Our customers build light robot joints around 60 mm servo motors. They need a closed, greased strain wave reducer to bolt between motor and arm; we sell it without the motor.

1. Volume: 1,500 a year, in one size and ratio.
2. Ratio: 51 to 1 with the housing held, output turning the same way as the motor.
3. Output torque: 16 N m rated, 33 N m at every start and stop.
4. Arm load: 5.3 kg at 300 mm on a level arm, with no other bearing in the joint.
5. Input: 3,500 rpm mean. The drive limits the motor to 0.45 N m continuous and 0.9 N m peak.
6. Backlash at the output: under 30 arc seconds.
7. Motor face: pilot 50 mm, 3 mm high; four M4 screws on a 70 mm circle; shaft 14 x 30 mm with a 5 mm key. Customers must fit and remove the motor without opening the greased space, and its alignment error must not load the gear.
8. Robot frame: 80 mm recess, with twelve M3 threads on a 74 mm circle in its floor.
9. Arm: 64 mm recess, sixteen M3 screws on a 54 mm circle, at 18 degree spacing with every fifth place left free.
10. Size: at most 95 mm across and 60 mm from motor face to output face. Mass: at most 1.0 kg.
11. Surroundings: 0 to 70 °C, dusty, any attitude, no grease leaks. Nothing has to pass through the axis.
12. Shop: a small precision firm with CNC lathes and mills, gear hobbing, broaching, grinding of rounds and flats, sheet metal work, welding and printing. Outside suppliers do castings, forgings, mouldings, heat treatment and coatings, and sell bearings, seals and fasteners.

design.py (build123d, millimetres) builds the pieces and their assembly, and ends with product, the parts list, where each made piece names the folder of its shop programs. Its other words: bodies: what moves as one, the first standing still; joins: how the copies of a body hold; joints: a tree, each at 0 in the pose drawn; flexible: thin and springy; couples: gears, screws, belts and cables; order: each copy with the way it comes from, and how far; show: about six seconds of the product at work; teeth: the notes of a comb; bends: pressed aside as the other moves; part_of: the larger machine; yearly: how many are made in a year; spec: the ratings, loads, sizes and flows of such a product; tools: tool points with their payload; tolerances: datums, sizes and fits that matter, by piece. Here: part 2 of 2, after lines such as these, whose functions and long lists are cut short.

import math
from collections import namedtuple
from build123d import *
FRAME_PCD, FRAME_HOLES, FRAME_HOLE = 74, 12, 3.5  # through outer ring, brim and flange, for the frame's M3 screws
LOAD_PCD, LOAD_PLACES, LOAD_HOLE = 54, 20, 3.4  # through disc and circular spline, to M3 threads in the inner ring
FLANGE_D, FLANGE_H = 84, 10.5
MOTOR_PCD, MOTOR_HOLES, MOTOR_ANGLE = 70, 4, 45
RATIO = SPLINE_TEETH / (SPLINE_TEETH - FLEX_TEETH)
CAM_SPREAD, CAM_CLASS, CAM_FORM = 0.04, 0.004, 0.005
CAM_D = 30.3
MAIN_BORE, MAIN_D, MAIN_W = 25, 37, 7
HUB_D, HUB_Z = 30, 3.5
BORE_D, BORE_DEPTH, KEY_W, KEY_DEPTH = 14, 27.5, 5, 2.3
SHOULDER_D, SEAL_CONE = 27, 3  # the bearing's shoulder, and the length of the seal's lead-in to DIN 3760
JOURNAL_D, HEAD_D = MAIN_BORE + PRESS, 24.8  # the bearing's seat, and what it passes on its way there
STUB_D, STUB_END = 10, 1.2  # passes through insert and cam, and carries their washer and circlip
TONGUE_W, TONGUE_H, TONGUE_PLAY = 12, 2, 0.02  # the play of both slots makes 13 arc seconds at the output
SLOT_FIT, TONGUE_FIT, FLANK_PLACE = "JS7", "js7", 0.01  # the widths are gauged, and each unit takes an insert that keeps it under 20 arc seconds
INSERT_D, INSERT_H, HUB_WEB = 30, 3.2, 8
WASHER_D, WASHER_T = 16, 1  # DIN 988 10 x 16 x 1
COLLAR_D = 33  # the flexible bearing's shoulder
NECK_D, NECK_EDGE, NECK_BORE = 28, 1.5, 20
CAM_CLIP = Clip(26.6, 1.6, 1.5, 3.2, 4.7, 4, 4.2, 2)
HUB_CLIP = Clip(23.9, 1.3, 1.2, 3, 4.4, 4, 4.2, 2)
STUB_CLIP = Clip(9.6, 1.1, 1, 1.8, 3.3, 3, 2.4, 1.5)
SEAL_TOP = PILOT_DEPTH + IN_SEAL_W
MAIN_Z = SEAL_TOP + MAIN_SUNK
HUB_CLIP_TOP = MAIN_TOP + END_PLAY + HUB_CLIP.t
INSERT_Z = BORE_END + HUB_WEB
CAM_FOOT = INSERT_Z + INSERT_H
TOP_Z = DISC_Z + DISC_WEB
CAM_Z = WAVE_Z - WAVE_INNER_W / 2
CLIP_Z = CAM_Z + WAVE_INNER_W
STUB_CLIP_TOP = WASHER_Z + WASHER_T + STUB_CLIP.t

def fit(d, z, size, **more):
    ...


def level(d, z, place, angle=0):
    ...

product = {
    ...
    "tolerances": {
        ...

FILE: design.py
        "Wave generator cam": {"general": "ISO 2768-mK", "datums": [[NECK_D / 2, 0, CAM_FOOT], [COLLAR_D / 2, 0, CAM_Z - 1]], "features": [
            *[{"at": [side * TONGUE_W / 2, NECK_BORE / 2, CAM_FOOT + TONGUE_H / 2], "place": FLANK_PLACE} for side in (1, -1)],
            level((CAM_D + COLLAR_D) / 2, CAM_Z, 0.02, 90), level(WASHER_D, CLIP_Z, 0.015), level((CAM_CLIP.groove + NECK_D) / 2, CLIP_Z + CAM_CLIP.slot, 0.04)],
            "oval": {"long_axis": [-CAM_SPREAD, CAM_SPREAD], "class": CAM_CLASS, "form": CAM_FORM, "ra": 0.8}, "widths": {"slot": SLOT_FIT}},
        "Input hub": {"general": "ISO 2768-mK", "datums": [[(JOURNAL_D + SHOULDER_D) / 4, 0, MAIN_Z], [JOURNAL_D / 2, 0, MAIN_Z + MAIN_W / 2]], "features": [
            fit(JOURNAL_D, MAIN_Z + MAIN_W / 2, "js5", ra=0.4), fit(HUB_D, SEAL_TOP - 1, "h8", position=0.02, ra=0.4),
            {"at": [-BORE_D / 2, 0, MAIN_Z], "size": "H7", "position": 0.01},
            *[{"at": [NECK_BORE / 4, side * (TONGUE_W - TONGUE_PLAY) / 2, INSERT_Z + TONGUE_H / 2], "place": FLANK_PLACE} for side in (1, -1)],
            level((HUB_CLIP.groove + HEAD_D) / 2, HUB_CLIP_TOP, 0.02), level(NECK_BORE, INSERT_Z, 0.02, 90), level((STUB_CLIP.groove + STUB_D) / 2, STUB_CLIP_TOP, 0.02)],
            "widths": {"tongue": TONGUE_FIT}},
        "Oldham insert": {"general": "ISO 2768-mK", "datums": [[0, NECK_BORE / 2, 0], [INSERT_D / 2, 0, INSERT_H - 0.5]], "features": [
            *[{"at": [NECK_BORE / 2, side * TONGUE_W / 2, TONGUE_H / 2], "place": FLANK_PLACE} for side in (1, -1)],
            *[{"at": [side * (TONGUE_W - TONGUE_PLAY) / 2, NECK_BORE / 2, INSERT_H + TONGUE_H / 2], "place": FLANK_PLACE} for side in (1, -1)],
            level(NECK_BORE, INSERT_H, 0.015)],
            "widths": {"slot": SLOT_FIT, "tongue": TONGUE_FIT}},
    },
    "spec": {
        "grams": 960,
        "size": [FLANGE_D, FLANGE_D, TOP_Z],
        "rpm": 3500,
        "celsius": [0, 70],
        "mates": [["Motor adapter-1", f"PCD {MOTOR_PCD}"], ["Output bearing outer ring-1", f"PCD {FRAME_PCD}"], ["Output disc-1", f"PCD {LOAD_PCD}"]],
        "work": [{"drive": "input", "by": "motor", "out": "output", "travel": 360 / RATIO, "newtons": 16000, "rated": 450}],
        "loads": [{"joint": "output", "newton_metres": 33}],
    },
}
